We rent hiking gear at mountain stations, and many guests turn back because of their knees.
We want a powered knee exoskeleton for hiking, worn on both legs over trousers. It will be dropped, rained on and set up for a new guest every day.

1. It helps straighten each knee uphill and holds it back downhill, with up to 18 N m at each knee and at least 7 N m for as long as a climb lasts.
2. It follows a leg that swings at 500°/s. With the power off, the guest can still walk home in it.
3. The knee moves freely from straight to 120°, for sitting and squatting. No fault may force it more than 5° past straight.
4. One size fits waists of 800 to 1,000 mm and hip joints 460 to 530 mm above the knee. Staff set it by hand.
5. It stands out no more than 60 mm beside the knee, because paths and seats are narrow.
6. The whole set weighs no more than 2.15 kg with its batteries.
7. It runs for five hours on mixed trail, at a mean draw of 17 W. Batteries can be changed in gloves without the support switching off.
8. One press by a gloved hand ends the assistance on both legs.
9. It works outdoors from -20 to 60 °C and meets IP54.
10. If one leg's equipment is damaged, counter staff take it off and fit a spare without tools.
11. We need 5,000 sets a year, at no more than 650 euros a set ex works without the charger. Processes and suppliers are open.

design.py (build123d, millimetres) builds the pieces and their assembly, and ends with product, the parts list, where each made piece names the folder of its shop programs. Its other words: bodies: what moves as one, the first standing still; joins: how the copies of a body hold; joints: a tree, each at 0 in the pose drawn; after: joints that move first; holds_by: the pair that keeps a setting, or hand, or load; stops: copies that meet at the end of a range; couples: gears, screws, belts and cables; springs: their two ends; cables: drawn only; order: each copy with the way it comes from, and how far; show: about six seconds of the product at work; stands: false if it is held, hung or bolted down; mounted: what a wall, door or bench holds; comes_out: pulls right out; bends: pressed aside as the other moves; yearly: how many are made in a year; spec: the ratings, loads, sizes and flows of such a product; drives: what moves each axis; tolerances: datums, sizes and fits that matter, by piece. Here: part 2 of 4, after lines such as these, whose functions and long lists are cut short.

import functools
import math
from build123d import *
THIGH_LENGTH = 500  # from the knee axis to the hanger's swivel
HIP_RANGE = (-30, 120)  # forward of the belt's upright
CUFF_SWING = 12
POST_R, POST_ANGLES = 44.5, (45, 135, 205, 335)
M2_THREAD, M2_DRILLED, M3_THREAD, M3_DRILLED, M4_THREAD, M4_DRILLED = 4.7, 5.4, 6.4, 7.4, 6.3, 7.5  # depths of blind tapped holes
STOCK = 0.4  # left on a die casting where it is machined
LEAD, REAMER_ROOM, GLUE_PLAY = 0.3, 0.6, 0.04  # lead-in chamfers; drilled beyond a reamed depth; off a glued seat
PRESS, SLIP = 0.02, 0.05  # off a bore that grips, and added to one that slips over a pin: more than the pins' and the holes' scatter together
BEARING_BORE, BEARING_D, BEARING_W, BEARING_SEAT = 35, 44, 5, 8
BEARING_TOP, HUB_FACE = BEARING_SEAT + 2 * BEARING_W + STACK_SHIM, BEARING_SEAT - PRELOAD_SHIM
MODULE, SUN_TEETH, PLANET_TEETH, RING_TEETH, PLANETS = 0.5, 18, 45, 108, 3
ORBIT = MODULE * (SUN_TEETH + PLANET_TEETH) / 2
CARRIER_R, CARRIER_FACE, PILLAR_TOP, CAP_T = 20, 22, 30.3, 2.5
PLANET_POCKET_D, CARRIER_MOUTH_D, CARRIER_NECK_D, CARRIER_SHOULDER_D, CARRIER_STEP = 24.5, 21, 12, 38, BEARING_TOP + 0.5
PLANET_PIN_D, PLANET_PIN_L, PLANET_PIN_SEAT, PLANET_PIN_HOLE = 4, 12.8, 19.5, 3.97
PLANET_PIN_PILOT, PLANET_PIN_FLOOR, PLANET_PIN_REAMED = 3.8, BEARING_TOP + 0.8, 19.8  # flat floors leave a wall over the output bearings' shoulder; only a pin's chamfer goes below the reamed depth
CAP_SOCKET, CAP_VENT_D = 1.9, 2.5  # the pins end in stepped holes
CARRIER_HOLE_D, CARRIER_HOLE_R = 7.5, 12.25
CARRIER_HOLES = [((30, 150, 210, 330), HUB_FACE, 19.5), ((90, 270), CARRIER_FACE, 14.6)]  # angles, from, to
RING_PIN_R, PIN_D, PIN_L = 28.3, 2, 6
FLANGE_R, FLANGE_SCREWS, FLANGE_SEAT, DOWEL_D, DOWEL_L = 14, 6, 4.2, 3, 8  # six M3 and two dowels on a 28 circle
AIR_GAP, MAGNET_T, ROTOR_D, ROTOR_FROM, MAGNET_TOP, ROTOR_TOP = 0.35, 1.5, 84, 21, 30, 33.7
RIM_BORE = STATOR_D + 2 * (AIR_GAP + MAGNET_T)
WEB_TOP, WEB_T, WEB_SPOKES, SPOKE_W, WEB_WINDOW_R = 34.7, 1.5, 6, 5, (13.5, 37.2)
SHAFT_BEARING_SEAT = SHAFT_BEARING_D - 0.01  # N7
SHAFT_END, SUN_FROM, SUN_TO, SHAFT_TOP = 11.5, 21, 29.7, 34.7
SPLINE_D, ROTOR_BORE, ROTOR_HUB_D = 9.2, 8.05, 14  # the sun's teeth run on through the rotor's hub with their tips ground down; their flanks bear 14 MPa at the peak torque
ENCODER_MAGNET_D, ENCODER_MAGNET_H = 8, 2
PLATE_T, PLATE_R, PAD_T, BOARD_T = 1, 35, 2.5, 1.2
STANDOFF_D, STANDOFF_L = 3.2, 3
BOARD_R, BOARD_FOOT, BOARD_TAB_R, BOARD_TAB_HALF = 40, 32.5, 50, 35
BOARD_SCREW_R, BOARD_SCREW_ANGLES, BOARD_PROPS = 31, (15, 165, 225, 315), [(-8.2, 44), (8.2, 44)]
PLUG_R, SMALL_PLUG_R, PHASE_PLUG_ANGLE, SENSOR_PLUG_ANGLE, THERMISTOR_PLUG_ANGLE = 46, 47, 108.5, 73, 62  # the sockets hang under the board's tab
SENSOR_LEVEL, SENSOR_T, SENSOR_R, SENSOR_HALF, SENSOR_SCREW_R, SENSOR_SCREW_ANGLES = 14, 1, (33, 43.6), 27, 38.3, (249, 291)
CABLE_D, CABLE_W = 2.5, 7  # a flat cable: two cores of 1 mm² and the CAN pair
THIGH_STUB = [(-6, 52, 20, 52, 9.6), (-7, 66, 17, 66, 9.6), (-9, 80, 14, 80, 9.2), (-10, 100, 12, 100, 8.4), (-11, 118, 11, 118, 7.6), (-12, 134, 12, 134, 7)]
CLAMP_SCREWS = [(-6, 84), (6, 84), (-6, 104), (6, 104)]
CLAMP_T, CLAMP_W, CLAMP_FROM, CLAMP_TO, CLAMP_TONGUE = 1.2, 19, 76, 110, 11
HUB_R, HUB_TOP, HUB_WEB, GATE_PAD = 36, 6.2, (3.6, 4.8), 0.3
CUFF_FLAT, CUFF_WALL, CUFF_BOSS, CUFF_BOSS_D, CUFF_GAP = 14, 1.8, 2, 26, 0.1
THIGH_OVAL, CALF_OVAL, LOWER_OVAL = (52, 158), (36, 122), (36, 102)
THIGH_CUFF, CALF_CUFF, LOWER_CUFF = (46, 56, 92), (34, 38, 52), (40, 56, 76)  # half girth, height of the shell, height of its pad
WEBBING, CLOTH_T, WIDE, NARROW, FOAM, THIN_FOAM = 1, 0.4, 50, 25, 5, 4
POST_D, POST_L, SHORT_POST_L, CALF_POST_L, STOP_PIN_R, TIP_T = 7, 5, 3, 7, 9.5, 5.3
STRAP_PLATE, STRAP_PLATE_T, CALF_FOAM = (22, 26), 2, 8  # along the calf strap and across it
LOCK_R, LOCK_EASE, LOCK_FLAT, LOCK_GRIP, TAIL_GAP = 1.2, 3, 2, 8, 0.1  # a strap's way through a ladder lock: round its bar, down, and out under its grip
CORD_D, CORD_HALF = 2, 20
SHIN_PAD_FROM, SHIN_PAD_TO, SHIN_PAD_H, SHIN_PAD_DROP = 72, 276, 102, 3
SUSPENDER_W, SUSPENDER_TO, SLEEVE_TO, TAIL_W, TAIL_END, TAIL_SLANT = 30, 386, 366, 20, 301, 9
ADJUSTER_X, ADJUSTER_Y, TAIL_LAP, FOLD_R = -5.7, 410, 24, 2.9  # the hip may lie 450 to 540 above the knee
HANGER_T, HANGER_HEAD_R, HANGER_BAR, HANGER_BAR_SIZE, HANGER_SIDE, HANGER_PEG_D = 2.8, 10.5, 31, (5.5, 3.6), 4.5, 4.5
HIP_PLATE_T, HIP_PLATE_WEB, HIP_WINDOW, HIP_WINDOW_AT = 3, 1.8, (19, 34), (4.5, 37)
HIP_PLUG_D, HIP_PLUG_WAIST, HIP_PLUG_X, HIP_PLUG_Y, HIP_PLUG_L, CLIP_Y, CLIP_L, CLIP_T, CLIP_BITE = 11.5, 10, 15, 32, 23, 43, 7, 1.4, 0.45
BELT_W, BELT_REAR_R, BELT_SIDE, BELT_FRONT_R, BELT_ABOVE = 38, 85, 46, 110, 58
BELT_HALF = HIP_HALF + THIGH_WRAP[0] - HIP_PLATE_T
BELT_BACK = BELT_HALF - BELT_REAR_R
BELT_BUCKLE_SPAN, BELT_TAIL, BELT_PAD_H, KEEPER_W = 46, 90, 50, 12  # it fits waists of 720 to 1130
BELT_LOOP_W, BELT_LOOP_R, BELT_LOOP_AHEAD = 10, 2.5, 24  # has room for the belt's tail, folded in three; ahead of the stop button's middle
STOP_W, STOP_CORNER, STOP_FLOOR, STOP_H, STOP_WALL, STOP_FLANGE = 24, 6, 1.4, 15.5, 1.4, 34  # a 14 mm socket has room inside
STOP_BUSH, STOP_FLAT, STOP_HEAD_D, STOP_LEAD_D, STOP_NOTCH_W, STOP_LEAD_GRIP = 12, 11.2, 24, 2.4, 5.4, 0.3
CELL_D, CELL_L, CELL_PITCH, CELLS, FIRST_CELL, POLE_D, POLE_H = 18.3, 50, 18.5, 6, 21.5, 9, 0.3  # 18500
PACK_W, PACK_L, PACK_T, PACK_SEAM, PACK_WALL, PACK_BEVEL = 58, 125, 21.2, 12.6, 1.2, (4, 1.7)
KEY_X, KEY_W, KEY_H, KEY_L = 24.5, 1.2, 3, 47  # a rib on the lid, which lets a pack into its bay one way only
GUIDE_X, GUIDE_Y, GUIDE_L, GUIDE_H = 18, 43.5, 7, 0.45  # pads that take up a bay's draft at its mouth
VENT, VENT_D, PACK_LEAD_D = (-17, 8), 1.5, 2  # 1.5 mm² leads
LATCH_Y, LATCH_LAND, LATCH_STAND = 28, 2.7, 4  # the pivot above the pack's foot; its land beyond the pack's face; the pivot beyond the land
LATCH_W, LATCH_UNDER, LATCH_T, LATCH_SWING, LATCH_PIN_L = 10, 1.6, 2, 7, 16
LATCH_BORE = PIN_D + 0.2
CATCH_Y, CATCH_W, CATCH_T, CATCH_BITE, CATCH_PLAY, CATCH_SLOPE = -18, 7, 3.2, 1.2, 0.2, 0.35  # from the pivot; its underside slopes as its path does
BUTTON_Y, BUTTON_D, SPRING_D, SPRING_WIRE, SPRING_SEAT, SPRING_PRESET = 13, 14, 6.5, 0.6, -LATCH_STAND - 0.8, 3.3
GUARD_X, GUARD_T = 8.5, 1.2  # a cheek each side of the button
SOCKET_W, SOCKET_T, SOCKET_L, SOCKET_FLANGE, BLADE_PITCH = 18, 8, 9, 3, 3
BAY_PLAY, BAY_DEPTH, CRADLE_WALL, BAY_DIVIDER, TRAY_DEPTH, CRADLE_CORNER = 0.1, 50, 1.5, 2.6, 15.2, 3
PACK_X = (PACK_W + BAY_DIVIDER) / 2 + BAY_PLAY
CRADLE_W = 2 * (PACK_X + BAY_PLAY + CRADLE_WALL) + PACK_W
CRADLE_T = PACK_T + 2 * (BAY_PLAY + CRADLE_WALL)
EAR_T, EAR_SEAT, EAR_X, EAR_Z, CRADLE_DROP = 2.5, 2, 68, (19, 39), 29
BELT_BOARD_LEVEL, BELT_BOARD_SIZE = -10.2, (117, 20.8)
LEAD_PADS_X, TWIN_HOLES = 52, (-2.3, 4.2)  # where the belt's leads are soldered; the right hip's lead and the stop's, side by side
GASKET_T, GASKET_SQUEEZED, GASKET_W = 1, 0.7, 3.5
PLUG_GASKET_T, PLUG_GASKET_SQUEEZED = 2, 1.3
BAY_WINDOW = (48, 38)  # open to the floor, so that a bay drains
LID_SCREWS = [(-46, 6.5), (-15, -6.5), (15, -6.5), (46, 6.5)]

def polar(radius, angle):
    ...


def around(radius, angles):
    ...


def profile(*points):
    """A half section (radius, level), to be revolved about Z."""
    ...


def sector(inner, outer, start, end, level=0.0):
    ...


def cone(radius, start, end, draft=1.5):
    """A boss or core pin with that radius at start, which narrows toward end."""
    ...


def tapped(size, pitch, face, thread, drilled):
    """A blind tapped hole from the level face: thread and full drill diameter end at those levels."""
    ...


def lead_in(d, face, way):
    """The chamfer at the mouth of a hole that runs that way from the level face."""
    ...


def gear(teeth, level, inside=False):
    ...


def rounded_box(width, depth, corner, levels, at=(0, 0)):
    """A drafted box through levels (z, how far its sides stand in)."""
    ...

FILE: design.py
def make_carrier():
    """Planet carrier and output hub in one"""
    r, bore, lead = BEARING_BORE / 2, SHAFT_BEARING_SEAT / 2, LEAD
    with BuildPart() as carrier:
        revolve(profile((bore + lead, HUB_FACE), (r - lead, HUB_FACE), (r, HUB_FACE + lead), (r, BEARING_TOP), (CARRIER_SHOULDER_D / 2, BEARING_TOP), (CARRIER_SHOULDER_D / 2, CARRIER_STEP), (CARRIER_R, CARRIER_STEP), (CARRIER_R, PILLAR_TOP),
                        (CARRIER_MOUTH_D / 2, PILLAR_TOP), (CARRIER_MOUTH_D / 2, CARRIER_FACE), (CARRIER_NECK_D / 2, CARRIER_FACE), (CARRIER_NECK_D / 2, SUN_FROM), (bore, SUN_FROM), (bore, HUB_FACE + lead)), Axis.Z)
        with BuildSketch(Plane.XY.offset(CARRIER_FACE)):
            with PolarLocations(ORBIT, PLANETS):
                Circle(PLANET_POCKET_D / 2)
        extrude(amount=PILLAR_TOP - CARRIER_FACE, mode=Mode.SUBTRACT)
        for d, end in ((PLANET_PIN_PILOT, PLANET_PIN_FLOOR), (PLANET_PIN_HOLE, PLANET_PIN_REAMED)):
            with BuildSketch(Plane.XY.offset(CARRIER_FACE)):
                with PolarLocations(ORBIT, PLANETS):
                    Circle(d / 2)
            extrude(amount=end - CARRIER_FACE, mode=Mode.SUBTRACT)
        with PolarLocations(ORBIT, PLANETS, 180 / PLANETS):
            add(tapped(3, 0.5, PILLAR_TOP, PILLAR_TOP - M3_THREAD, PILLAR_TOP - M3_DRILLED), mode=Mode.SUBTRACT)
        with PolarLocations(FLANGE_R, FLANGE_SCREWS):
            add(tapped(3, 0.5, HUB_FACE, HUB_FACE + M3_THREAD, HUB_FACE + M3_DRILLED), mode=Mode.SUBTRACT)
        with PolarLocations(FLANGE_R, 2, 90):
            add(tapped(DOWEL_D - PRESS, 0.2 - PRESS, HUB_FACE, HUB_FACE + DOWEL_L / 2, HUB_FACE + DOWEL_L / 2 + REAMER_ROOM), mode=Mode.SUBTRACT)
        for angles, start, end in CARRIER_HOLES:  # lighten it
            with Locations(*around(CARRIER_HOLE_R, angles)):
                hole = profile((0, start), (CARRIER_HOLE_D / 2, start), (CARRIER_HOLE_D / 2, end), (0, end + math.copysign(0.18 * CARRIER_HOLE_D, end - start)))
                add(Solid.revolve(hole.face(), 360, Axis.Z), mode=Mode.SUBTRACT)
    return carrier.part


def make_carrier_cap():
    """Carries and traps the outer ends of the planet pins, which also dowel it"""
    with BuildPart() as cap:
        with BuildSketch():
            Circle(CARRIER_R)
            Circle(CARRIER_MOUTH_D / 2, mode=Mode.SUBTRACT)
            with PolarLocations(ORBIT, PLANETS):
                Circle(CAP_VENT_D / 2, mode=Mode.SUBTRACT)
        extrude(amount=CAP_T)
        with PolarLocations(ORBIT, PLANETS):
            socket = (PLANET_PIN_D + SLIP) / 2
            add(Solid.revolve(profile((0, 0), (socket, 0), (socket, CAP_SOCKET), (0, CAP_SOCKET + 0.36 * socket)).face(), 360, Axis.Z), mode=Mode.SUBTRACT)
            add(lead_in(2 * socket, 0, 1), mode=Mode.SUBTRACT)
        with Locations((0, 0, CAP_T)), PolarLocations(ORBIT, PLANETS, 180 / PLANETS):
            CounterSinkHole(3.2 / 2, 6.72 / 2, counter_sink_angle=90)
    return cap.part


WEB_UNDER, WEB_HUB_TOP, WEB_SPIGOT = WEB_TOP - WEB_T, SHAFT_TOP + ENCODER_MAGNET_H, 5


def rotor_web_casting():
    """Its hub is cast long, as a spigot for the chuck."""
    hub, rim, low = ROTOR_HUB_D / 2, RIM_BORE / 2, MAGNET_TOP - STOCK
    with BuildPart() as web:
        revolve(profile((0, SUN_TO - STOCK), (hub - 0.2, SUN_TO - STOCK), (hub, WEB_UNDER), (rim - 1.6, WEB_UNDER), (rim - 1.4, low), (rim + STOCK, low), (rim + STOCK + 0.15, WEB_TOP),
                        (hub, WEB_TOP), (hub - 0.2, WEB_HUB_TOP + WEB_SPIGOT), (0, WEB_HUB_TOP + WEB_SPIGOT)), Axis.Z)
        fillet([edge for edge in web.edges().filter_by(GeomType.CIRCLE) if abs(edge.center().Z - WEB_UNDER) < 0.01], 0.8)
        add(cone(ROTOR_BORE / 2 - STOCK, SUN_TO - 1, WEB_HUB_TOP + WEB_SPIGOT - 2.5, 2), mode=Mode.SUBTRACT)
        with BuildSketch(Plane.XY.offset(WEB_UNDER - 0.5)) as windows:
            Circle(WEB_WINDOW_R[1])
            Circle(WEB_WINDOW_R[0], mode=Mode.SUBTRACT)
            with PolarLocations(0, WEB_SPOKES):
                Rectangle(rim, SPOKE_W, align=(Align.MIN, Align.CENTER), mode=Mode.SUBTRACT)
            fillet(windows.vertices(), 3.5)
        extrude(amount=WEB_T + 1, taper=4, mode=Mode.SUBTRACT)
    return web.part


def spline_section():
    """The sun's teeth in the rotor's hub: tight on their tips, which centre it."""
    with BuildSketch() as section:
        add(gear(SUN_TEETH, 0))
        Circle((SPLINE_D - PRESS) / 2, mode=Mode.INTERSECT)
        Circle(ROTOR_BORE / 2)
    return section.sketch


def make_rotor_web():
    """Joins the magnet ring to the sun shaft, on whose spline it is pressed with retaining compound, and holds the encoder's magnet"""
    bore, rim = ROTOR_BORE / 2, (RIM_BORE - GLUE_PLAY) / 2
    with BuildPart() as web:
        add(rotor_web_casting())
        revolve(profile((bore + 0.3, SUN_TO), (ROTOR_HUB_D, SUN_TO), (ROTOR_HUB_D, MAGNET_TOP), (rim - 0.3, MAGNET_TOP), (rim, MAGNET_TOP + 0.3), (rim, WEB_HUB_TOP), (bore, WEB_HUB_TOP), (bore, SUN_TO + 0.3)), Axis.Z, mode=Mode.INTERSECT)
        extrude(spline_section(), amount=WEB_HUB_TOP, dir=(0, 0, 1), mode=Mode.SUBTRACT)
    return web.part


PLATE_HOLE_D, PLATE_EAR_W, PLATE_EAR_R = 16, 7.4, 46.6
PLATE_WINDOW_D, PLATE_WINDOWS = 19, around(21.5, (188, 270))


def board_plate_outline():
    with BuildSketch() as outline:
        Circle(PLATE_R)
        with Locations(*[Rot(0, 0, a) * Pos(PLATE_EAR_R - 10, 0) for a in POST_ANGLES]):
            RectangleRounded(20, PLATE_EAR_W, 3)
        fillet([v for v in outline.vertices() if abs(math.hypot(v.X, v.Y) - PLATE_R) < 0.01 and abs(v.Y) > 1], 2)
    return outline.sketch


def make_board_plate():
    """Carries the drive board over the rotor and spreads its heat"""
    with BuildPart() as plate:
        extrude(board_plate_outline(), amount=PLATE_T)
        with BuildSketch():
            Circle(PLATE_HOLE_D / 2)
            with Locations(*PLATE_WINDOWS):
                Circle(PLATE_WINDOW_D / 2)
            with Locations(*around(POST_R, POST_ANGLES)):
                Circle(2.2 / 2)
            with Locations(*around(BOARD_SCREW_R, BOARD_SCREW_ANGLES)):
                Circle(STANDOFF_D / 2)
        extrude(amount=PLATE_T, mode=Mode.SUBTRACT)
    return plate.part


THERMAL_PAD, THERMAL_PAD_Y = (44, 16), 20
RESISTOR_PAD, RESISTOR_AT = (12, 14), (27.5, -3)


def heat_pad(size):
    with BuildPart() as pad:
        with BuildSketch():
            RectangleRounded(*size, 3)
        extrude(amount=PAD_T)
    return pad.part


def make_thermal_pad():
    """Under the power stage"""
    return heat_pad(THERMAL_PAD)


def make_resistor_pad():
    """Under the braking resistor"""
    return heat_pad(RESISTOR_PAD)


def drive_board_outline():
    with BuildSketch() as outline:
        Circle(BOARD_R)
        add(sector(BOARD_R - 5, BOARD_TAB_R, 90 - BOARD_TAB_HALF, 90 + BOARD_TAB_HALF))
        split(bisect_by=Plane.XZ.offset(BOARD_FOOT), keep=Keep.BOTTOM)
        fillet([v for v in outline.vertices() if abs(v.Y) > 1], 1.5)
    return outline.sketch


def make_drive_board():
    """Controller, three-phase bridge, braking chopper, rotor encoder, inertial sensor and lights"""
    with BuildPart() as board:
        extrude(drive_board_outline(), amount=BOARD_T)
        with Locations(*around(BOARD_SCREW_R, BOARD_SCREW_ANGLES)):
            Hole(2.2 / 2, depth=5)
    return board.part


def sensor_board_outline():
    with BuildSketch() as outline:
        add(sector(*SENSOR_R, 270 - SENSOR_HALF, 270 + SENSOR_HALF))
        fillet(outline.vertices(), 1.5)
    return outline.sketch


def make_sensor_board():
    """Reads the knee's own angle from the arc magnet in the shank hub"""
    with BuildPart() as board:
        extrude(sensor_board_outline(), amount=SENSOR_T)
        with Locations(*around(SENSOR_SCREW_R, SENSOR_SCREW_ANGLES)):
            Hole(2.2 / 2, depth=5)
    return board.part


def make_knee_cushion():
    """Between the shank hub and the knee"""
    with BuildPart() as cushion:
        with BuildSketch():
            Circle(HUB_R)
        extrude(amount=THIN_FOAM)
    return cushion.part


def make_suspender_clamp():
    """Squeezes the suspender's end under the stub, and the cable against the stub's rib; its tongue covers the cable and holds the leg plug in"""
    with BuildPart() as clamp:
        with BuildSketch():
            with Locations((0, CLAMP_FROM)):
                RectangleRounded(CLAMP_W, CLAMP_TO - CLAMP_FROM, 3.5, align=(Align.CENTER, Align.MIN))
            with Locations((0, PLUG_R - 3)):
                RectangleRounded(CLAMP_TONGUE, CLAMP_FROM - PLUG_R + 9, 2, align=(Align.CENTER, Align.MIN))
            with Locations(*CLAMP_SCREWS):
                Circle(2.4 / 2, mode=Mode.SUBTRACT)
        extrude(amount=CLAMP_T)
    return clamp.part


# ---------------------------------------------------------------- cuffs, pads and straps
# A course is a list of (length, radius), radius 0 for a straight. It starts toward -Y and turns toward +X, or with a negative radius away.
# A band lies on a course: (course, from, to, how far its outer face stands out, thickness, width along Z).


def arc(radius, angle):
    return abs(radius) * math.radians(angle), radius


def oval(rear, side):
    """The course round a limb, from the middle of its cuff."""
    rear_turn, side_turn, link = 70, 36, 6
    half = [(CUFF_FLAT, 0), arc(rear, rear_turn), (link, 0), arc(side, side_turn), (link, 0)]
    front_turn = 180 - rear_turn - side_turn
    front = -station(half, girth(half))[0].Y / math.sin(math.radians(front_turn))
    return half + [arc(front, 2 * front_turn)] + half[::-1]


def girth(course):
    return sum(length for length, _ in course)


def station(course, run, out=0.0):
    """The point at that run along a course, so far outside it, and the heading there. A negative run goes back from the start, over the course's last stretches."""
    x, y, heading = 0.0, 0.0, -math.pi / 2
    for length, radius in course if run >= 0 else course[::-1]:
        step = math.copysign(min(length, abs(run)), run)
        turn = step / radius if radius else 0
        chord = 2 * radius * math.sin(turn / 2) if radius else step
        x, y, heading, run = x + chord * math.cos(heading + turn / 2), y + chord * math.sin(heading + turn / 2), heading + turn, run - step
    return Vector(x + out * math.sin(heading), y - out * math.cos(heading)), Vector(math.cos(heading), math.sin(heading))


def stretches(course, start, end):
    """The straights and arcs between two runs, as (from, to, radius)."""
    out, run = [], -girth(course) if start < 0 else 0
    for length, radius in course * 2:
        a, b = max(run, start), min(run + length, end)
        if b - a > 1e-6:
            out[-1:] = [(out[-1][0], b, 0)] if out and not radius and not out[-1][2] else out[-1:] + [(a, b, radius)]
        run += length
    return out


def on_course(course, run, out=0.0):
    """A frame on a course: X along it, Z out of it, Y along the limb."""
    point, heading = station(course, run, out)
    return Plane(point, x_dir=heading, z_dir=(heading.Y, -heading.X, 0))


def corner(run, radius, width, steps=12):
    """A band's round corner as (run, z), from its end to its edge; the radius is negative at the far end."""
    return [(run + radius + polar(radius, a)[0], width / 2 - abs(radius) + polar(abs(radius), a)[1]) for a in (180 - 90 * k / steps for k in range(steps + 1))]


def corner_cutter(course, points, out, reach):
    """What is cut away at a corner, square to the band everywhere."""
    points = [(run + math.copysign(0.04, points[0][0] - points[-1][0]), z + 0.04) for run, z in points]  # so that it crosses the band's edges
    (first, low), (last, high) = points[0], points[-1]
    frame, past = on_course(course, (first + last) / 2, out), first + math.copysign(1, first - last)

    def spot(run, z, level):
        normal = on_course(course, run, out)
        return normal.origin + normal.z_dir * (level - frame.to_local_coords(normal.origin).Z) / normal.z_dir.dot(frame.z_dir) + (0, 0, z)

    rims = [[Edge.make_spline([spot(*point, level) for point in points], parameters=list(range(len(points)))),
             *Wire.make_polygon([spot(*point, level) for point in ((last, high), (last, high + 1), (past, high + 1), (past, low), (first, low))], close=False).edges()] for level in (-reach, reach)]
    return Solid.make_loft([Wire(rim) for rim in rims], ruled=True)


def band(course, start, end, out, thickness, width, corners=(0, 0)):
    sides = [[Edge.make_three_point_arc(*(station(course, s, d)[0] for s in (a, (a + b) / 2, b))) if radius else Edge.make_line(station(course, a, d)[0], station(course, b, d)[0])
              for a, b, radius in stretches(course, start, end)] for d in (out, out - thickness)]
    ends = [Edge.make_line(station(course, s, out)[0], station(course, s, out - thickness)[0]) for s in (start, end)]
    with BuildPart() as strip:
        extrude(Face(Wire([*sides[0], ends[1], *sides[1][::-1], ends[0]])), amount=width / 2, both=True)
        for run, radius in ((start, corners[0]), (end, -corners[1])):
            if radius:
                cutter = corner_cutter(course, corner(run, radius, width), out - thickness / 2, thickness / 2 + abs(radius) / 8)
                add([cutter, cutter.mirror(Plane.XY)], mode=Mode.SUBTRACT)
    return strip.part


def locked_end(course, run, tail):
    """A course as far as a ladder lock at that run, round the lock's bar, and back on itself as a tail."""
    (bar, ahead), (ease, behind) = station(course, run, LOCK_R), station(course, run - LOCK_GRIP, TAIL_GAP + LOCK_EASE)
    across, heading = ease + behind * LOCK_FLAT - bar, lambda v: math.degrees(math.atan2(v.Y, v.X))
    slope = math.sqrt(across.length ** 2 - (LOCK_R + LOCK_EASE) ** 2)
    dip = heading(across) - math.degrees(math.atan2(LOCK_R + LOCK_EASE, slope))
    main = [(b - a, radius) for a, b, radius in stretches(course, 0, run)]
    returning = [((b - a) * (1 + TAIL_GAP / radius), -radius - TAIL_GAP) if radius else (b - a, 0) for a, b, radius in stretches(course, run - tail, run - LOCK_GRIP)]
    return main + [arc(-LOCK_R, (heading(ahead) - dip) % 360), (slope, 0), arc(LOCK_EASE, (heading(behind) + 180 - dip) % 360), (LOCK_FLAT, 0)] + returning[::-1]


def buckled(course, at, span, tails, width):
    """A strap round a course, with both ends threaded through the ladder locks of a buckle at that run."""
    ahead, behind = locked_end(course, at - span / 2, tails[0]), locked_end(course[::-1], girth(course) - at - span / 2, tails[1])
    return ahead + behind[::-1], -girth(behind), girth(ahead), 0, WEBBING, width


def buckle_frame(course, at, span):
    """Midway between a buckle's two bars."""
    bars = [station(course, at + side * span / 2, LOCK_R)[0] for side in (-1, 1)]
    return Pos((bars[0] + bars[1]) / 2 - station(course, at)[0]) * on_course(course, at).location


THIGH_COURSE, CALF_COURSE, LOWER_COURSE = oval(*THIGH_OVAL), oval(*CALF_OVAL), oval(*LOWER_OVAL)
HOOK_L, HOOK_H, HOOK_T, HOOK_LAP = 25, 46, 2.5, 14
BUCKLE_AT, BUCKLE_SPAN, CALF_TAIL = girth(CALF_COURSE) - 102, 30, 36  # it fits calves of 330 to 480


def hook_run(course):
    """Where the tab strap leaves the oval and runs straight to its hook."""
    return girth(course[:-3])


def tab_strap(course, lap, reach):
    """The outer strap: it lies on the inner one at the front, held there by hook and loop, and ends in the hook."""
    return course[:-3] + [(reach, 0)], girth(course) / 2 - lap, hook_run(course) + reach, WEBBING, WEBBING, WIDE


THIGH_STRAP = (THIGH_COURSE, 6 - THIGH_CUFF[0], girth(THIGH_COURSE) / 2 + 50, 0, WEBBING, WIDE)
THIGH_TAB_STRAP = tab_strap(THIGH_COURSE, 50, 14)
LOWER_STRAP = (LOWER_COURSE, 6 - LOWER_CUFF[0], girth(LOWER_COURSE) / 2 + 45, 0, WEBBING, WIDE)
LOWER_TAB_STRAP = tab_strap(LOWER_COURSE, 50, 5)
CALF_STRAP = buckled(CALF_COURSE, BUCKLE_AT, BUCKLE_SPAN, (BUCKLE_AT - (BUCKLE_SPAN + girth(CALF_COURSE)) / 2, CALF_TAIL), NARROW)
THIGH_PAD = (THIGH_COURSE, -THIGH_CUFF[0] - 2, THIGH_CUFF[0] + 2, -WEBBING, FOAM, THIGH_CUFF[2], (12, 12))
CALF_PAD = (CALF_COURSE, -CALF_CUFF[0] - 2, CALF_CUFF[0] + 2, -WEBBING, CALF_FOAM, CALF_CUFF[2], (12, 12))
LOWER_PAD = (LOWER_COURSE, -LOWER_CUFF[0] - 2, LOWER_CUFF[0] + 2, -WEBBING, FOAM, LOWER_CUFF[2], (12, 12))
SHIN_COVER = (CALF_COURSE, SHIN_PAD_FROM, SHIN_PAD_TO, -WEBBING, CLOTH_T, SHIN_PAD_H, (42, 12))
SHIN_PAD = (CALF_COURSE, SHIN_PAD_FROM, SHIN_PAD_TO, -WEBBING - CLOTH_T, THIN_FOAM, SHIN_PAD_H, (42, 12))
LOOP_R, LOOP_FOOT, SHIN_R = 5, 12, CALF_COURSE[len(CALF_COURSE) // 2][1]
LOOP_COURSE = [(LOOP_FOOT, -SHIN_R - TAIL_GAP - WEBBING), arc(LOOP_R, 310)]
PULL_LOOP = (LOOP_COURSE, 0, girth(LOOP_COURSE), 0, WEBBING, NARROW)
SLEEVE_FROM, SLEEVE_FLANK = THIGH_STUB[-1][1] + 0.5, [(4, 0), arc(-2, 35), (1.2, 0)]
SLEEVE_COURSE = SLEEVE_FLANK + [arc(15.4, 70)] + SLEEVE_FLANK[::-1]
SLEEVE = (SLEEVE_COURSE, 0, girth(SLEEVE_COURSE), 0, CLOTH_T, SLEEVE_TO - SLEEVE_FROM)
KEEPER = (*SLEEVE[:5], KEEPER_W)


def swivel_strap(lay):
    """A strap that the cuff's swivel post goes through."""
    with BuildPart() as strap:
        add(band(*lay))
        with BuildSketch(Plane.YZ):
            Circle((POST_D + 0.4) / 2)
        extrude(amount=3, both=True, mode=Mode.SUBTRACT)
    return strap.part


def make_thigh_strap():
    return swivel_strap(THIGH_STRAP)


def make_lower_strap():
    return swivel_strap(LOWER_STRAP)


def make_calf_strap():
    return swivel_strap(CALF_STRAP)


def make_thigh_tab_strap():
    return band(*THIGH_TAB_STRAP)


def make_lower_tab_strap():
    return band(*LOWER_TAB_STRAP)


def make_thigh_pad():
    return band(*THIGH_PAD)


def make_calf_pad():
    return band(*CALF_PAD)


def make_lower_pad():
    return band(*LOWER_PAD)


def make_shin_cover():
    return band(*SHIN_COVER)


def make_shin_pad():
    return band(*SHIN_PAD)


def make_pull_loop():
    """On the calf strap's tail, at the front of the shin: the strap is drawn tight by it."""
    return band(*PULL_LOOP)


def stop_slot(swing, pin):
    """The arc in which a stop pin runs between two angles about a swivel."""
    with BuildSketch() as slot:
        SlotArc(Edge.make_three_point_arc(*(Vector(*polar(STOP_PIN_R, a)) for a in (swing[0] + 1, sum(swing) / 2, swing[1] - 1))), pin + 0.33)
    return slot.sketch


def cord_eye(course, cuff):
    return station(course, 5 - cuff[0], CUFF_WALL)[0]


def cuff(course, size, eyes=(-CORD_HALF, CORD_HALF)):
    """A shell that swivels on an arm's tip; a cord is knotted through the eyes in its inner edge. It is lower than its pad, so that the shells pass each other in a squat."""
    half, height, _ = size
    wide = 2 * abs(station(course, half)[0].Y)
    with BuildPart() as shell:
        add(band(course, -half - 8, half + 8, CUFF_WALL, CUFF_WALL, height + 10))
        add(Rot(0, 90, 0) * rounded_box(height, wide, 8, [(-4, 0.5), (20, -0.3)]), mode=Mode.INTERSECT)
        add(Rot(0, 90, 0) * cone(CUFF_BOSS_D / 2, -CUFF_WALL, -CUFF_WALL - CUFF_BOSS, 5))
        with BuildSketch(Plane.YZ):
            Circle((POST_D + 0.25) / 2)
            add(stop_slot((180 - CUFF_SWING, 180 + CUFF_SWING), DOWEL_D))
            for z in eyes:
                with Locations((cord_eye(course, size).Y, z)):
                    Circle((CORD_D + 1) / 2)
        extrude(amount=20, both=True, mode=Mode.SUBTRACT)
    return shell.part


def make_thigh_cuff():
    return cuff(THIGH_COURSE, THIGH_CUFF)


def make_calf_cuff():
    """Two ribs guide the strap, and keep its plate from turning"""
    with BuildPart() as shell:
        add(cuff(CALF_COURSE, CALF_CUFF, eyes=()))
        for hand in (-1, 1):
            add(Rot(0, 90, 0) * rounded_box(1.1, STRAP_PLATE[0] - 4, 0.5, [(-0.5, 0), (WEBBING + STRAP_PLATE_T, 0.05)], at=(hand * (STRAP_PLATE[1] / 2 + 0.75), 0)))
    return shell.part

def make_strap_plate():
    """Lies in the calf strap under the post's flange, and takes the strap's pull (360 N at the peak) over its whole width"""
    with BuildPart() as plate:
        with BuildSketch():
            RectangleRounded(*STRAP_PLATE, 2)
            Circle((POST_D + 0.2) / 2, mode=Mode.SUBTRACT)
        extrude(amount=STRAP_PLATE_T)
    return plate.part


def make_lower_cuff():
    return cuff(LOWER_COURSE, LOWER_CUFF)


HOOK_NOTCH_X = 5


def make_strap_hook():
    """A round-nosed tab, sewn on the tab strap; the cuff's cord drops into its two notches."""
    with BuildPart() as hook:
        with BuildSketch() as tab:
            with BuildLine():
                Polyline((HOOK_L - 15, HOOK_H / 2), (-2, HOOK_H / 2), (-2, -HOOK_H / 2), (HOOK_L - 15, -HOOK_H / 2))
                ThreePointArc((HOOK_L - 15, -HOOK_H / 2), (HOOK_L, 0), (HOOK_L - 15, HOOK_H / 2))
            make_face()
            fillet(tab.vertices().group_by(Axis.X)[0], 2)
            for hand in (-1, 1):
                with Locations((HOOK_NOTCH_X, hand * (CORD_HALF + 3.5))):
                    SlotCenterToCenter(7, CORD_D + 0.6, rotation=hand * 80, mode=Mode.SUBTRACT)
        extrude(amount=HOOK_T)
    return hook.part


SUSPENDER_EDGE = [(CLAMP_W / 2 + 1.5, CLAMP_FROM), (CLAMP_W / 2 + 1.5, SLEEVE_FROM - 8), (SUSPENDER_W / 2, SLEEVE_FROM), (SUSPENDER_W / 2, SUSPENDER_TO)]
SUSPENDER_OUTLINE = SUSPENDER_EDGE + [(-x, y) for x, y in SUSPENDER_EDGE[::-1]]
CLAMP_HOLE_D = 3
FOLD_Y, FOLD_SKEW = THIGH_LENGTH - HANGER_BAR - 1.5, math.radians(TAIL_SLANT / 2)
TAIL_RUNS = (FOLD_Y - SUSPENDER_TO + TAIL_LAP, (FOLD_Y - TAIL_END) / math.cos(2 * FOLD_SKEW))  # up to the fold, and down from it


def make_suspender():
    """Its narrowed end is clamped under the stub."""
    with BuildPart() as suspender:
        with BuildSketch():
            Polygon(*SUSPENDER_OUTLINE, align=None)
            with Locations(*CLAMP_SCREWS):
                Circle(CLAMP_HOLE_D / 2, mode=Mode.SUBTRACT)
        extrude(amount=WEBBING)
    return suspender.part


def make_suspender_sleeve():
    """Sewn along both edges of the suspender, over the leg cable."""
    return band(*SLEEVE)


def make_cable_keeper():
    """Sewn across the belt, over its leads"""
    return band(*KEEPER)


def make_suspender_tail():
    """Sets the suspender's length. It is sewn on its top, runs up through the adjuster, over the hanger's bar and down through the adjuster again, and hangs askew. Its origin lies under the fold."""
    axis, across = Vector(math.cos(FOLD_SKEW), -math.sin(FOLD_SKEW)), Vector(math.sin(FOLD_SKEW), math.cos(FOLD_SKEW))
    half, creep, middle = TAIL_W / 2 / math.cos(FOLD_SKEW), -math.tan(FOLD_SKEW) * (FOLD_R + WEBBING / 2), Vector(0, 0, FOLD_R + WEBBING)
    spot = lambda turn, side, radius: middle + axis * (side * half + creep * turn) + across * radius * math.sin(turn) - Vector(0, 0, radius * math.cos(turn))
    with BuildPart() as tail:
        loft([Face(Wire.make_polygon([spot(math.pi * k / 8, side, radius) for side, radius in ((-1, FOLD_R), (1, FOLD_R), (1, FOLD_R + WEBBING), (-1, FOLD_R + WEBBING))])) for k in range(9)])
        for turn, radius, run, slant in ((0, FOLD_R + WEBBING, TAIL_RUNS[0], 0), (math.pi, FOLD_R, TAIL_RUNS[1], 2 * FOLD_SKEW)):
            down, side = Vector(-math.sin(slant), -math.cos(slant)), Vector(math.cos(slant), -math.sin(slant)) * TAIL_W / 2
            end = spot(turn, 0, radius) + down * run
            extrude(Face(Wire.make_polygon([spot(turn, -1, radius), spot(turn, 1, radius), end + side, end - side])), amount=WEBBING, dir=(0, 0, 1))
    return tail.part


def make_hanger():
    """Swivels on the belt's hip plate. Its eye is closed; a leg unit comes off by hand when the suspender's tail is drawn out of the adjuster and the eye"""
    (high, thick), half = HANGER_BAR_SIZE, TAIL_W / 2 + 1
    with BuildPart() as hanger:
        with BuildSketch():
            Circle(HANGER_HEAD_R)
            with Locations((0, -HANGER_BAR - high)):
                RectangleRounded(2 * (half + HANGER_SIDE), high + 9, 3, align=(Align.CENTER, Align.MIN))
            make_hull()
            with Locations((0, -HANGER_BAR)):
                RectangleRounded(2 * half, 4.4, 1.8, align=(Align.CENTER, Align.MIN), mode=Mode.SUBTRACT)
            with Locations((0, -19.5)):
                RectangleRounded(13, 7, 3, mode=Mode.SUBTRACT)
        extrude(amount=HANGER_T)
        add(rounded_box(2 * half + HANGER_SIDE, high - 0.2, 1, [(HANGER_T, 0), (thick, 0.1)], at=(0, -HANGER_BAR - high / 2)))
        add(cone(6.5, HANGER_T, POST_L - 0.2, 3))
        Hole((POST_D + 0.25) / 2)
        with Locations((0, -STOP_PIN_R)):  # runs in the hip plate's slot
            add(cone(HANGER_PEG_D / 2, 0, 0.3 - HIP_PLATE_T, 0.5))
    return hanger.part


HIP_PLUG_Z = HIP_PLATE_WEB + HIP_PLUG_D / 2
CLIP_BARB = HIP_PLUG_Z + math.sqrt(HIP_PLUG_WAIST * CLIP_BITE - CLIP_BITE ** 2) + 0.05


def clip_window(hand):
    """Lets the mould form the underside of the clip's barbs; it leans 3.5°, since steel shuts on steel there."""
    return rounded_box(HIP_PLUG_WAIST + 0.2, CLIP_L + 0.6, 0.3, [(-1, -0.68), (CLIP_BARB, 0)], at=(-hand * HIP_PLUG_X, CLIP_Y))


def hip_plate(hand):
    """Sewn on the belt's side; its slot limits the hanger's swing, and its clip holds the hip socket by the waist"""
    inner = HIP_PLUG_WAIST / 2 + 0.1
    with BuildPart() as plate:
        with BuildSketch():
            Circle(14)
            with Locations((0, BELT_ABOVE - 6)):
                RectangleRounded(BELT_SIDE, BELT_W - 2, 5)
            make_hull()
            with Locations((hand * HIP_WINDOW_AT[0], HIP_WINDOW_AT[1])):
                RectangleRounded(*HIP_WINDOW, 6, mode=Mode.SUBTRACT)
        extrude(amount=HIP_PLATE_WEB)
        add(cone(13.9, HIP_PLATE_WEB, HIP_PLATE_T, 5))
        extrude(stop_slot(sorted(270 + hand * a for a in HIP_RANGE), HANGER_PEG_D), amount=HIP_PLATE_T, dir=(0, 0, 1), mode=Mode.SUBTRACT)
        with Locations(Rot(180, 0, 0)):
            CounterSinkHole(4.5 / 2, 9.2 / 2, depth=5, counter_sink_angle=90)
        for side in (-1, 1):
            for z, near, far, length in ((HIP_PLATE_WEB, inner - CLIP_BITE - 0.2, inner + CLIP_T + 0.6, CLIP_L + 0.2), (CLIP_BARB + 0.4, inner - CLIP_BITE - 0.1, inner + CLIP_T, CLIP_L), (CLIP_BARB + 2, inner + 0.4, inner + CLIP_T - 0.1, CLIP_L - 0.1)):
                with BuildSketch(Plane.XY.offset(z)):
                    with Locations((side * (near + far) / 2 - hand * HIP_PLUG_X, CLIP_Y)):
                        Rectangle(far - near, length)
            loft(ruled=True)
        add(clip_window(hand), mode=Mode.SUBTRACT)
    return plate.part


def make_hip_plate_right():
    return hip_plate(1)


def make_hip_plate_left():
    return hip_plate(-1)


# ---------------------------------------------------------------- belt and batteries

BELT_QUARTERS = [(BELT_BACK, 0), arc(BELT_REAR_R, 90), (BELT_SIDE, 0), arc(BELT_FRONT_R, 90)]
BELT_COURSE = BELT_QUARTERS + [(2 * (BELT_HALF - BELT_FRONT_R), 0)] + BELT_QUARTERS[::-1]
WAIST_BELT = buckled(BELT_COURSE, girth(BELT_COURSE) / 2, BELT_BUCKLE_SPAN, (BELT_TAIL, BELT_TAIL), BELT_W)
KEEPER_AT, STOP_AT = BELT_BACK + arc(BELT_REAR_R, 55)[0], girth(BELT_QUARTERS[:3]) + 26
BELT_LOOP_AT = STOP_AT + BELT_LOOP_AHEAD
BELT_LOOP_COURSE = [(BELT_W / 2, 0), arc(BELT_LOOP_R, 180), (BELT_W, 0), arc(BELT_LOOP_R, 180), (BELT_W / 2, 0)]
BELT_LOOP = (BELT_LOOP_COURSE, 0.5, girth(BELT_LOOP_COURSE) - 0.5, 0, CLOTH_T, BELT_LOOP_W)
STIFFENER_T, STIFFENER_SIZE, STIFFENER_WINDOW = 2, (2 * EAR_X + 16, BELT_W - 2), (2 * EAR_X - 18, 20)
BELT_PAD = (BELT_COURSE, -300, 300, -WEBBING, THIN_FOAM, BELT_PAD_H, (18, 18))
EAR_HOLES = [(hand * EAR_X, z - CRADLE_DROP) for hand in (-1, 1) for z in EAR_Z]


def make_waist_belt():
    with BuildPart() as belt:
        add(band(*WAIST_BELT))
        with BuildSketch(Plane.YZ):
            with Locations(*EAR_HOLES):
                Circle((POST_D + 0.4) / 2)
        extrude(amount=3, both=True, mode=Mode.SUBTRACT)
    return belt.part


def make_belt_pad():
    return band(*BELT_PAD)


def make_belt_loop():
    """Sewn on the belt by both its ends; it keeps the belt's folded tail off the stop button"""
    return band(*BELT_LOOP)


def make_belt_stiffener():
    """Lies between the belt and the cradle, and keeps the packs upright."""
    with BuildPart() as stiffener:
        with BuildSketch():
            RectangleRounded(*STIFFENER_SIZE, 6)
            RectangleRounded(*STIFFENER_WINDOW, 6, mode=Mode.SUBTRACT)
            with Locations(*EAR_HOLES):
                Circle((POST_D + 0.4) / 2, mode=Mode.SUBTRACT)
        extrude(amount=STIFFENER_T)
    return stiffener.part


def belt_side(more=0.0):
    """All that lies inside the belt's front quarter, seen from the stop's housing."""
    return Solid.make_cylinder(BELT_FRONT_R + more, 120, Plane((0, -60, -BELT_FRONT_R), x_dir=(0, 0, -1), z_dir=(0, 1, 0)))


def stop_room():
    """The hollow of the stop's housing, and the notch for its relief, which leans 3° and wedges it tight."""
    notch = rounded_box(4 * STOP_WALL, STOP_NOTCH_W, 0.3, [(STOP_FLOOR - 1, -0.05), (STOP_FLOOR + CABLE_NOTCH[1], 0.25)], at=(STOP_WALL / 2 - STOP_W / 2, 0))
    return [rounded_box(STOP_W, STOP_W, STOP_CORNER, [(STOP_FLOOR - 1, STOP_WALL), (STOP_H - STOP_WALL, STOP_WALL + 0.15)]), notch]


def keyed_bush(play):
    """The section of the stop switch's bush; its flat keeps the switch from turning."""
    with BuildSketch() as section:
        Circle((STOP_BUSH + play) / 2)
        with Locations((0, STOP_FLAT - (STOP_BUSH - play) / 2)):
            Rectangle(STOP_BUSH, STOP_BUSH, align=(Align.CENTER, Align.MIN), mode=Mode.SUBTRACT)
    return section.sketch


def make_stop_housing():
    """In front of the right hip, where the palm falls on the button. With the switch, its lead and the relief in it, it is welded tight on its base."""
    with BuildPart() as housing:
        add(rounded_box(STOP_W, STOP_W, STOP_CORNER, [(STOP_FLOOR, 0), (STOP_H, 0.15)]))
        fillet(housing.edges().group_by(Axis.Z)[-1], 1)
        add(stop_room(), mode=Mode.SUBTRACT)
        extrude(keyed_bush(0.2), amount=STOP_H, mode=Mode.SUBTRACT)
    return housing.part


def make_stop_base():
    """The floor of the stop's housing, which its two ribs locate for welding. Its flange is sewn on the belt, outside the seam."""
    with BuildPart() as base:
        add(rounded_box(STOP_FLANGE, STOP_FLANGE, STOP_CORNER + 4, [(-3, 0), (2, 0.1)]))
        add(belt_side(STOP_WALL - 0.2), mode=Mode.INTERSECT)
        add(rounded_box(STOP_W, STOP_W, STOP_CORNER, [(-2, -0.4), (STOP_FLOOR, -0.3)]))
        add(belt_side(), mode=Mode.SUBTRACT)
        with BuildPart() as ribs:
            add(rounded_box(STOP_W, STOP_W, STOP_CORNER, [(STOP_FLOOR, STOP_WALL + 0.1), (STOP_FLOOR + 1, STOP_WALL + 0.2)]))
            add(rounded_box(STOP_W, STOP_W, STOP_CORNER, [(STOP_FLOOR, STOP_WALL + 1.3), (STOP_FLOOR + 1, STOP_WALL + 1.2)]), mode=Mode.SUBTRACT)
            add(rounded_box(2 * STOP_W, STOP_NOTCH_W + 4.5, 1, [(STOP_FLOOR, 0), (STOP_FLOOR + 1, -0.1)]), mode=Mode.SUBTRACT)
    return base.part


CRADLE_MID = -CRADLE_T / 2 - 0.3
CRADLE_FLOOR, CRADLE_DRAFT = -CRADLE_WALL, 0.01  # mm a mm
PLUG_FLANGE_TOP, PACK_FOOT = CRADLE_FLOOR - PLUG_GASKET_SQUEEZED, PLUG_GASKET_SQUEEZED  # a pack stands clear of the floor, on a gasket round its blades
LID_FACE = -TRAY_DEPTH - GASKET_SQUEEZED
LID_LEVEL = LID_FACE - 1.8
CABLE_NOTCH, TWIN_NOTCH_W = (9.4, 4.4), 14.4
STOP_LEAD_LEVEL, STOP_RELIEF_X = STOP_FLOOR + CABLE_NOTCH[1] / 2, STOP_WALL + 0.05 - STOP_W / 2
RELIEF_X, RELIEF_Z, RELIEF_L, RELIEF_FLANGE = CRADLE_W / 2 - CRADLE_WALL + 0.15, CABLE_NOTCH[1] / 2 - TRAY_DEPTH, 9, 1.2
SOCKET_Z = PACK_SEAM - SOCKET_T / 2
SOCKET_Y = CRADLE_MID + PACK_T / 2 - SOCKET_Z
# A pack's frame, and a latch's on its pivot: X across, Y up, Z away from the wearer.
BAYS = [Pos(hand * PACK_X, CRADLE_MID + PACK_T / 2, PACK_FOOT) * Rot(90, 0, 0) for hand in (1, -1)]
PIVOTS = [bay * Pos(0, LATCH_Y, PACK_T + LATCH_LAND + LATCH_STAND) for bay in BAYS]
LAND_W = 2 * (GUARD_X + GUARD_T)


def key_ways(more, levels):
    """The channels for the packs' keys; more grows them into their walls."""
    return [rounded_box(KEY_W + 0.6 + 2 * more, 2 * (KEY_H + 0.3), 0.5 + more, levels, at=(hand * PACK_X + KEY_X, CRADLE_MID - PACK_T / 2 - more)) for hand in (-1, 1)]


def cradle_rooms(more=0.0):
    """The two bays, which open upward; more grows them into their walls."""
    flare = CRADLE_DRAFT * BAY_DEPTH
    levels = [(-more, -more), (BAY_DEPTH - 1.5, -flare - more), (BAY_DEPTH + 1, -flare - 0.5 - more / 4)]
    return [*(rounded_box(PACK_W + 2 * BAY_PLAY, PACK_T + 2 * BAY_PLAY, 1.2, levels, at=(hand * PACK_X, CRADLE_MID)) for hand in (-1, 1)), *key_ways(0, levels)]


def catch_window():
    return rounded_box(CATCH_W + 0.7, CATCH_T + 1.9, 0.6, [(-LATCH_STAND - LATCH_LAND, 0.05), (-LATCH_STAND, 0)], at=(0, CATCH_Y - 0.4))


def bay_windows():
    wide, high = BAY_WINDOW
    return [Pos(hand * PACK_X, 0, high / 2) * Rot(90, 0, 0) * rounded_box(wide, high, 4, [(-1, -0.05), (CRADLE_WALL + 0.8, 0)]) for hand in (-1, 1)]


@functools.cache
def cradle_moulding():
    """Two bays for the packs, and a tray for the board below."""
    middle = (0, CRADLE_MID)
    with BuildPart() as tray:
        add(rounded_box(CRADLE_W, CRADLE_T, CRADLE_CORNER, [(-TRAY_DEPTH - 1, CRADLE_WALL - 0.15), (CRADLE_FLOOR, CRADLE_WALL)], at=middle))
        with Locations(*[(x, CRADLE_MID + y) for x, y in LID_SCREWS]):
            add(cone(2.5, 0, BELT_BOARD_LEVEL + BOARD_T, 1), mode=Mode.SUBTRACT)
    with BuildPart() as cradle:
        add(rounded_box(CRADLE_W, CRADLE_T, CRADLE_CORNER, [(z, -CRADLE_DRAFT * z) for z in (-TRAY_DEPTH, BAY_DEPTH)], at=middle))
        add(key_ways(CRADLE_WALL - 0.2, [(z, -CRADLE_DRAFT * z) for z in (CRADLE_FLOOR, BAY_DEPTH)]))
        add(rounded_box(2 * EAR_X + 12, 2 * EAR_T, 1.5, [(EAR_Z[0] - 7, 0.2), (BAY_DEPTH, -0.2)]))
        split(bisect_by=Plane.XZ, keep=Keep.TOP)  # flat toward the belt
        add([*cradle_rooms(), *bay_windows(), tray.part], mode=Mode.SUBTRACT)
        add([rounded_box(1.2, 14, 0.5, [(0, 0), (PACK_FOOT, 0.05)], at=(hand * PACK_X + side * GUIDE_X, CRADLE_MID)) for hand in (-1, 1) for side in (-1, 1)])  # the packs stand on these
        with BuildSketch(Plane.XY.offset(1)):
            with Locations((-PACK_X, SOCKET_Y), (PACK_X, SOCKET_Y)):
                Rectangle(SOCKET_W + 0.6, SOCKET_T + 0.6)
        extrude(amount=-4, mode=Mode.SUBTRACT)
        with Locations(*[(x, CRADLE_MID + y) for x, y in LID_SCREWS]):
            add(cone(0.88, BELT_BOARD_LEVEL + BOARD_T, -1, 0.5), mode=Mode.SUBTRACT)
        for pivot in PIVOTS:  # a latch's land, ears, guard, window and spring seat
            with Locations(pivot):
                add(rounded_box(LAND_W, 44, 1.5, [(-LATCH_STAND - 1.4, 0), (-LATCH_STAND, 0.1)], at=(0, -2)))
                add([rounded_box(2.8, 7, 1, [(-LATCH_STAND, -0.05), (2.8, 0.05)], at=(hand * (LATCH_PIN_L - 2.8) / 2, 0)) for hand in (-1, 1)])
                add([rounded_box(GUARD_T, BUTTON_D - 2, 0.5, [(-LATCH_STAND, -0.1), (LATCH_UNDER + LATCH_T + 0.5, 0.05)], at=(hand * GUARD_X, BUTTON_Y - 0.5)) for hand in (-1, 1)])
                add([catch_window(), Pos(0, BUTTON_Y) * cone(SPRING_D / 2 + 0.7, -LATCH_STAND, SPRING_SEAT, 25)], mode=Mode.SUBTRACT)
        with BuildSketch(Plane.XZ):
            with Locations(*[(x, z + CRADLE_DROP) for x, z in EAR_HOLES]):
                Circle(4.5 / 2)
        extrude(amount=EAR_T + 1, mode=Mode.SUBTRACT)
        with BuildSketch(Plane.XZ.offset(EAR_SEAT)):
            with Locations(*[(x, z + CRADLE_DROP) for x, z in EAR_HOLES]):
                Circle(8.4 / 2)
        extrude(amount=1, mode=Mode.SUBTRACT)
        for hand, wide in ((-1, CABLE_NOTCH[0]), (1, TWIN_NOTCH_W)):
            with Locations((hand * CRADLE_W / 2, CRADLE_MID, -TRAY_DEPTH)):
                Box(2 * CRADLE_WALL + 2, wide, 2 * CABLE_NOTCH[1], mode=Mode.SUBTRACT)
    return cradle.part


def make_cradle():
    with BuildPart() as cradle:
        add(cradle_moulding())
        with Locations(*PIVOTS):
            Cylinder(PIN_D / 2, LATCH_PIN_L + 1, rotation=(0, 90, 0), mode=Mode.SUBTRACT)
    return cradle.part


def make_cradle_lid():
    """Closes the tray, clamps the board on its bosses and squeezes the strain reliefs in their notches."""
    with BuildPart() as lid:
        add(rounded_box(CRADLE_W, CRADLE_T, CRADLE_CORNER, [(LID_LEVEL, 0.2), (LID_FACE, 0.13)]))
        for hand in (-1, 1):  # ribs that stiffen it and locate the gasket
            add(rounded_box(CRADLE_W - 24, 1.1, 0.5, [(LID_FACE, 0), (LID_FACE + 1.5, 0.05)], at=(0, hand * (CRADLE_T / 2 - GASKET_W - 0.9))))
        for x, y in LID_SCREWS:
            with Locations((x, y)):
                add(cone(2.5, LID_FACE, BELT_BOARD_LEVEL, 2))
                with Locations((0, 0, BELT_BOARD_LEVEL)):
                    Hole(2.5 / 2, depth=6)
    return lid.part


def lid_gasket_outline():
    with BuildSketch() as outline:
        RectangleRounded(CRADLE_W - 0.4, CRADLE_T - 0.4, CRADLE_CORNER - 0.2)
        RectangleRounded(CRADLE_W - 0.4 - 2 * GASKET_W, CRADLE_T - 0.4 - 2 * GASKET_W, 1, mode=Mode.SUBTRACT)
    return outline.sketch


def make_lid_gasket():
    """Closed-cell foam, stuck on the lid."""
    with BuildPart() as gasket:
        extrude(lid_gasket_outline(), amount=GASKET_T)
    return gasket.part


def make_plug_gasket():
    """Closed-cell foam round a blade plug: one under the bay's floor seals the tray, and one under the pack keeps the blades dry."""
    with BuildPart() as gasket:
        with BuildSketch():
            RectangleRounded(SOCKET_W + 2 * SOCKET_FLANGE, SOCKET_T + 2 * SOCKET_FLANGE, 2)
            Rectangle(SOCKET_W, SOCKET_T, mode=Mode.SUBTRACT)
        extrude(amount=PLUG_GASKET_T)
    return gasket.part


def strain_relief(wide, flat_leads, round_leads=()):
    """Seals and grips leads in a notch that squeezes it. It is bonded on them, and its flange lies inside the wall; round_leads: (x, bore)."""
    high = CABLE_NOTCH[1]
    with BuildPart() as relief:
        add(rounded_box(wide + 0.2, high + 0.2, 0.6, [(0, 0), (CRADLE_WALL + 0.5, 0.03), (RELIEF_L, 0.45)]))
        add(rounded_box(wide + 3, high + 0.2, 0.6, [(-RELIEF_FLANGE, 0.03), (0, 0)]))
        with BuildSketch():
            for x in flat_leads:
                with Locations((x, 0)):
                    SlotOverall(CABLE_W, CABLE_D)
            for x, bore in round_leads:
                with Locations((x, 0)):
                    Circle(bore / 2)
        extrude(amount=RELIEF_L, both=True, mode=Mode.SUBTRACT)
    return relief.part


def make_strain_relief():
    return strain_relief(CABLE_NOTCH[0], [0])


def make_twin_relief():
    return strain_relief(TWIN_NOTCH_W, TWIN_HOLES[:1], [(TWIN_HOLES[1], STOP_LEAD_D)])


def make_stop_relief():
    return strain_relief(STOP_NOTCH_W, [], [(0, STOP_LEAD_D - STOP_LEAD_GRIP)])


def make_belt_board():
    """A fuse, a current monitor, an ideal diode and a charge switch for each pack, a switch and a fuse for each leg, and the radio."""
    with BuildPart() as board:
        with BuildSketch():
            RectangleRounded(*BELT_BOARD_SIZE, 2)
            with Locations(*LID_SCREWS):
                Circle(2.5 / 2, mode=Mode.SUBTRACT)
        extrude(amount=BOARD_T)
    return board.part


CELL_YS = [FIRST_CELL + k * CELL_PITCH for k in range(CELLS)]
LINK_YS = [y + CELL_PITCH / 2 for y in CELL_YS[:-1]]


def foot_bevel(floor, more=0.0):
    """What is cut from a pack's foot to lead it into its bay; more moves it into the wall."""
    way, (run, rise) = math.copysign(1, PACK_SEAM - floor), PACK_BEVEL
    corners = [(-run, floor + way * (2 * rise + more)), (2 * run, floor + way * (more - rise)), (-run, floor - way * rise)]
    return Solid.extrude(Face(Wire.make_polygon([(-PACK_W, y, z) for y, z in corners])), (2 * PACK_W, 0, 0))


def pack_half(floor, rib_top):
    """A tray from that outer face to the seam, with two ribs that cradle the cells."""
    way, middle = math.copysign(1, PACK_SEAM - floor), (0, PACK_L / 2)
    with BuildPart() as ribs:
        for x in (-15, 15):
            add(rounded_box(1, CELLS * CELL_PITCH - 4, 0.4, [(floor + way, 0), (rib_top, 0.06)], at=(x, sum(CELL_YS) / CELLS)))
        with BuildSketch(Plane.YZ):
            with Locations(*[(y, PACK_T / 2) for y in CELL_YS]):
                Circle(CELL_D / 2 + 0.03)
        extrude(amount=PACK_W, both=True, mode=Mode.SUBTRACT)
    with BuildPart() as room:
        add(rounded_box(PACK_W, PACK_L, 3.5, [(floor + way * PACK_WALL, PACK_WALL + 0.2), (PACK_SEAM + way, PACK_WALL)], at=middle))
        add(foot_bevel(floor, PACK_WALL + 0.1), mode=Mode.SUBTRACT)
    with BuildPart() as half:
        add(rounded_box(PACK_W, PACK_L, 3.5, [(floor, 1), (floor + way * 0.8, 0.22), (PACK_SEAM, 0)], at=middle))
        add([rounded_box(5, GUIDE_L + 2, 1.5, [(floor, 0), (floor - way * GUIDE_H, 1)], at=(x, GUIDE_Y)) for x in (-GUIDE_X, GUIDE_X)])
        add(rounded_box(PACK_W + 2 * GUIDE_H, GUIDE_L, 1.5, [(PACK_SEAM - way * 6, GUIDE_H + 0.3), (PACK_SEAM, 0)], at=(0, GUIDE_Y)))
        add([foot_bevel(floor), room.part], mode=Mode.SUBTRACT)
        add(ribs.part)
    return half.part


def socket_notch():
    """The blade socket is bedded in sealant here, flush with the seam, and the lid is bonded on it."""
    return rounded_box(SOCKET_W + 0.1, 8, 0.4, [(SOCKET_Z - SOCKET_T / 2, 0), (PACK_SEAM + 1, -0.5)])


@functools.cache
def make_battery_case():
    with BuildPart() as case:
        add(pack_half(0, 6))
        add(socket_notch(), mode=Mode.SUBTRACT)
    return case.part


def catch_notch(more=0.0):
    """Takes the latch's catch; more grows it into its wall."""
    deep, low = CATCH_BITE + 0.3 + more, LATCH_Y + CATCH_Y - CATCH_T / 2 - CATCH_PLAY - more
    with BuildPart() as notch:
        for z, start, inset in ((PACK_T - deep, low + CATCH_SLOPE * deep, 0.05), (PACK_T, low, 0)):
            with BuildSketch(Plane.XY.offset(z)):
                with Locations((0, start)):
                    RectangleRounded(CATCH_W + 1 + 2 * (more - inset), LATCH_Y + CATCH_Y + CATCH_T / 2 + more - inset - start, 0.5 + more, align=(Align.CENTER, Align.MIN))
        loft(ruled=True)
    return notch.part


@functools.cache
def make_battery_lid():
    with BuildPart() as key:
        add(rounded_box(KEY_W, KEY_L, 0.5, [(PACK_T - 2.2, -0.05), (PACK_T + KEY_H, 0.05)], at=(KEY_X, KEY_L / 2 + 0.4)))
        with Locations((KEY_X, PACK_BEVEL[0] - 1.5, PACK_T - 0.9)):
            Box(4, 2 * KEY_L, 4, align=(Align.CENTER, Align.MIN, Align.MAX), mode=Mode.SUBTRACT)
    with BuildPart() as lid:
        add(pack_half(PACK_T, PACK_T - 6))
        for y in (34, 68, 102):  # tongues that locate it in the case for welding
            for hand in (-1, 1):
                add(rounded_box(1.6, 10, 0.4, [(PACK_SEAM, 0), (PACK_T - 1, -0.1)], at=(hand * (PACK_W / 2 - PACK_WALL - 0.3), y)))
                add(rounded_box(1, 9, 0.4, [(PACK_SEAM - 1.5, 0.03), (PACK_SEAM, 0)], at=(hand * (PACK_W / 2 - PACK_WALL - 0.58), y)))
        add(catch_notch(PACK_WALL))
        add(catch_notch(), mode=Mode.SUBTRACT)
        add(key.part)
        with Locations((*VENT, PACK_T)):
            Hole(VENT_D / 2, depth=2)
    return lid.part


def latch_moulding():
    """A rocker: its catch holds the pack down, and its round button lifts the catch."""
    tip = -LATCH_STAND - LATCH_LAND - CATCH_BITE
    swing, peg = math.radians(LATCH_SWING), SPRING_D / 2 - SPRING_WIRE - 0.35
    with BuildPart() as latch:
        with BuildSketch(Plane.XY.offset(LATCH_UNDER)):
            with Locations((0, CATCH_Y - 3)):
                RectangleRounded(LATCH_W, BUTTON_Y - CATCH_Y + 3, 2, align=(Align.CENTER, Align.MIN))
            with Locations((0, BUTTON_Y)):
                Circle(BUTTON_D / 2)
        extrude(amount=LATCH_T)
        chamfer(latch.edges().group_by(Axis.Z)[-1], 0.5)
        add(rounded_box(LATCH_W - 0.1, 4.4, 0.8, [(LATCH_UNDER, 0), (-2.2, 0.06)]))
        add(rounded_box(LATCH_W - 0.1, CATCH_T + 0.1, 0.5, [(LATCH_UNDER, 0), (-LATCH_STAND, 0.05)], at=(0, CATCH_Y)))  # rests on the land
        for z, inset, rise, thick in ((-LATCH_STAND, 0.02, 0, CATCH_T - 0.04), (tip + 2.4, 0.04, 0, CATCH_T - 0.08), (tip + CATCH_BITE, 0.06, 0, 2.1), (tip, 0.08, CATCH_SLOPE * CATCH_BITE, 0.6)):  # the catch, with its lead-in on top
            with BuildSketch(Plane.XY.offset(z)):
                with Locations((0, CATCH_Y - CATCH_T / 2 + inset + rise)):
                    Rectangle(CATCH_W - 2 * inset, thick, align=(Align.CENTER, Align.MIN))
        loft(ruled=True)
        with Locations((0, BUTTON_Y)):  # seats the spring and ends the button's travel
            add(cone(peg, LATCH_UNDER, (SPRING_SEAT + (BUTTON_Y + peg - 0.1) * math.sin(swing)) / math.cos(swing)))
    return latch.part


def make_pack_latch():
    with BuildPart() as latch:
        add(latch_moulding())
        Cylinder(LATCH_BORE / 2, LATCH_W + 1, rotation=(0, 90, 0), mode=Mode.SUBTRACT)
    return latch.part


def make_latch_spring():
    with BuildPart() as spring:
        with BuildSketch():
            Circle(SPRING_D / 2)
            Circle(SPRING_D / 2 - SPRING_WIRE, mode=Mode.SUBTRACT)
        extrude(amount=LATCH_UNDER - SPRING_SEAT)
    return spring.part


LINK_SIZE, END_TAB_SIZE, LINK_T, END_TAB_OFF = (CELL_PITCH + 8, 8), (12, 8), 0.2, 2
LINK_COVER_SIZE, LINK_COVER_T, TAP_HOLE_D = (CELLS * CELL_PITCH - 8, 11), 0.3, 3


def cell_strip(size):
    """Spot-welded on the cells' poles before they go into the case."""
    with BuildPart() as strip:
        with BuildSketch():
            RectangleRounded(*size, 1)
        extrude(amount=LINK_T)
    return strip.part


def make_cell_link():
    return cell_strip(LINK_SIZE)


def make_end_tab():
    return cell_strip(END_TAB_SIZE)


TAP_HOLES = [(y - sum(CELL_YS) / CELLS, 0) for y in LINK_YS]


def make_link_cover():
    """Self-adhesive insulating card between the links and the balancer's leads, which are soldered through its holes."""
    with BuildPart() as cover:
        with BuildSketch():
            RectangleRounded(*LINK_COVER_SIZE, 2)
            with Locations(*TAP_HOLES):
                Circle(TAP_HOLE_D / 2, mode=Mode.SUBTRACT)
        extrude(amount=LINK_COVER_T)
    return cover.part


# ---------------------------------------------------------------- bought parts


def turned(*points):
    with BuildPart() as part:
        revolve(profile(*points), Axis.Z)
    return part.part


def tube(bore, outside, start, end):
    return turned((bore / 2, start), (outside / 2, start), (outside / 2, end), (bore / 2, end))
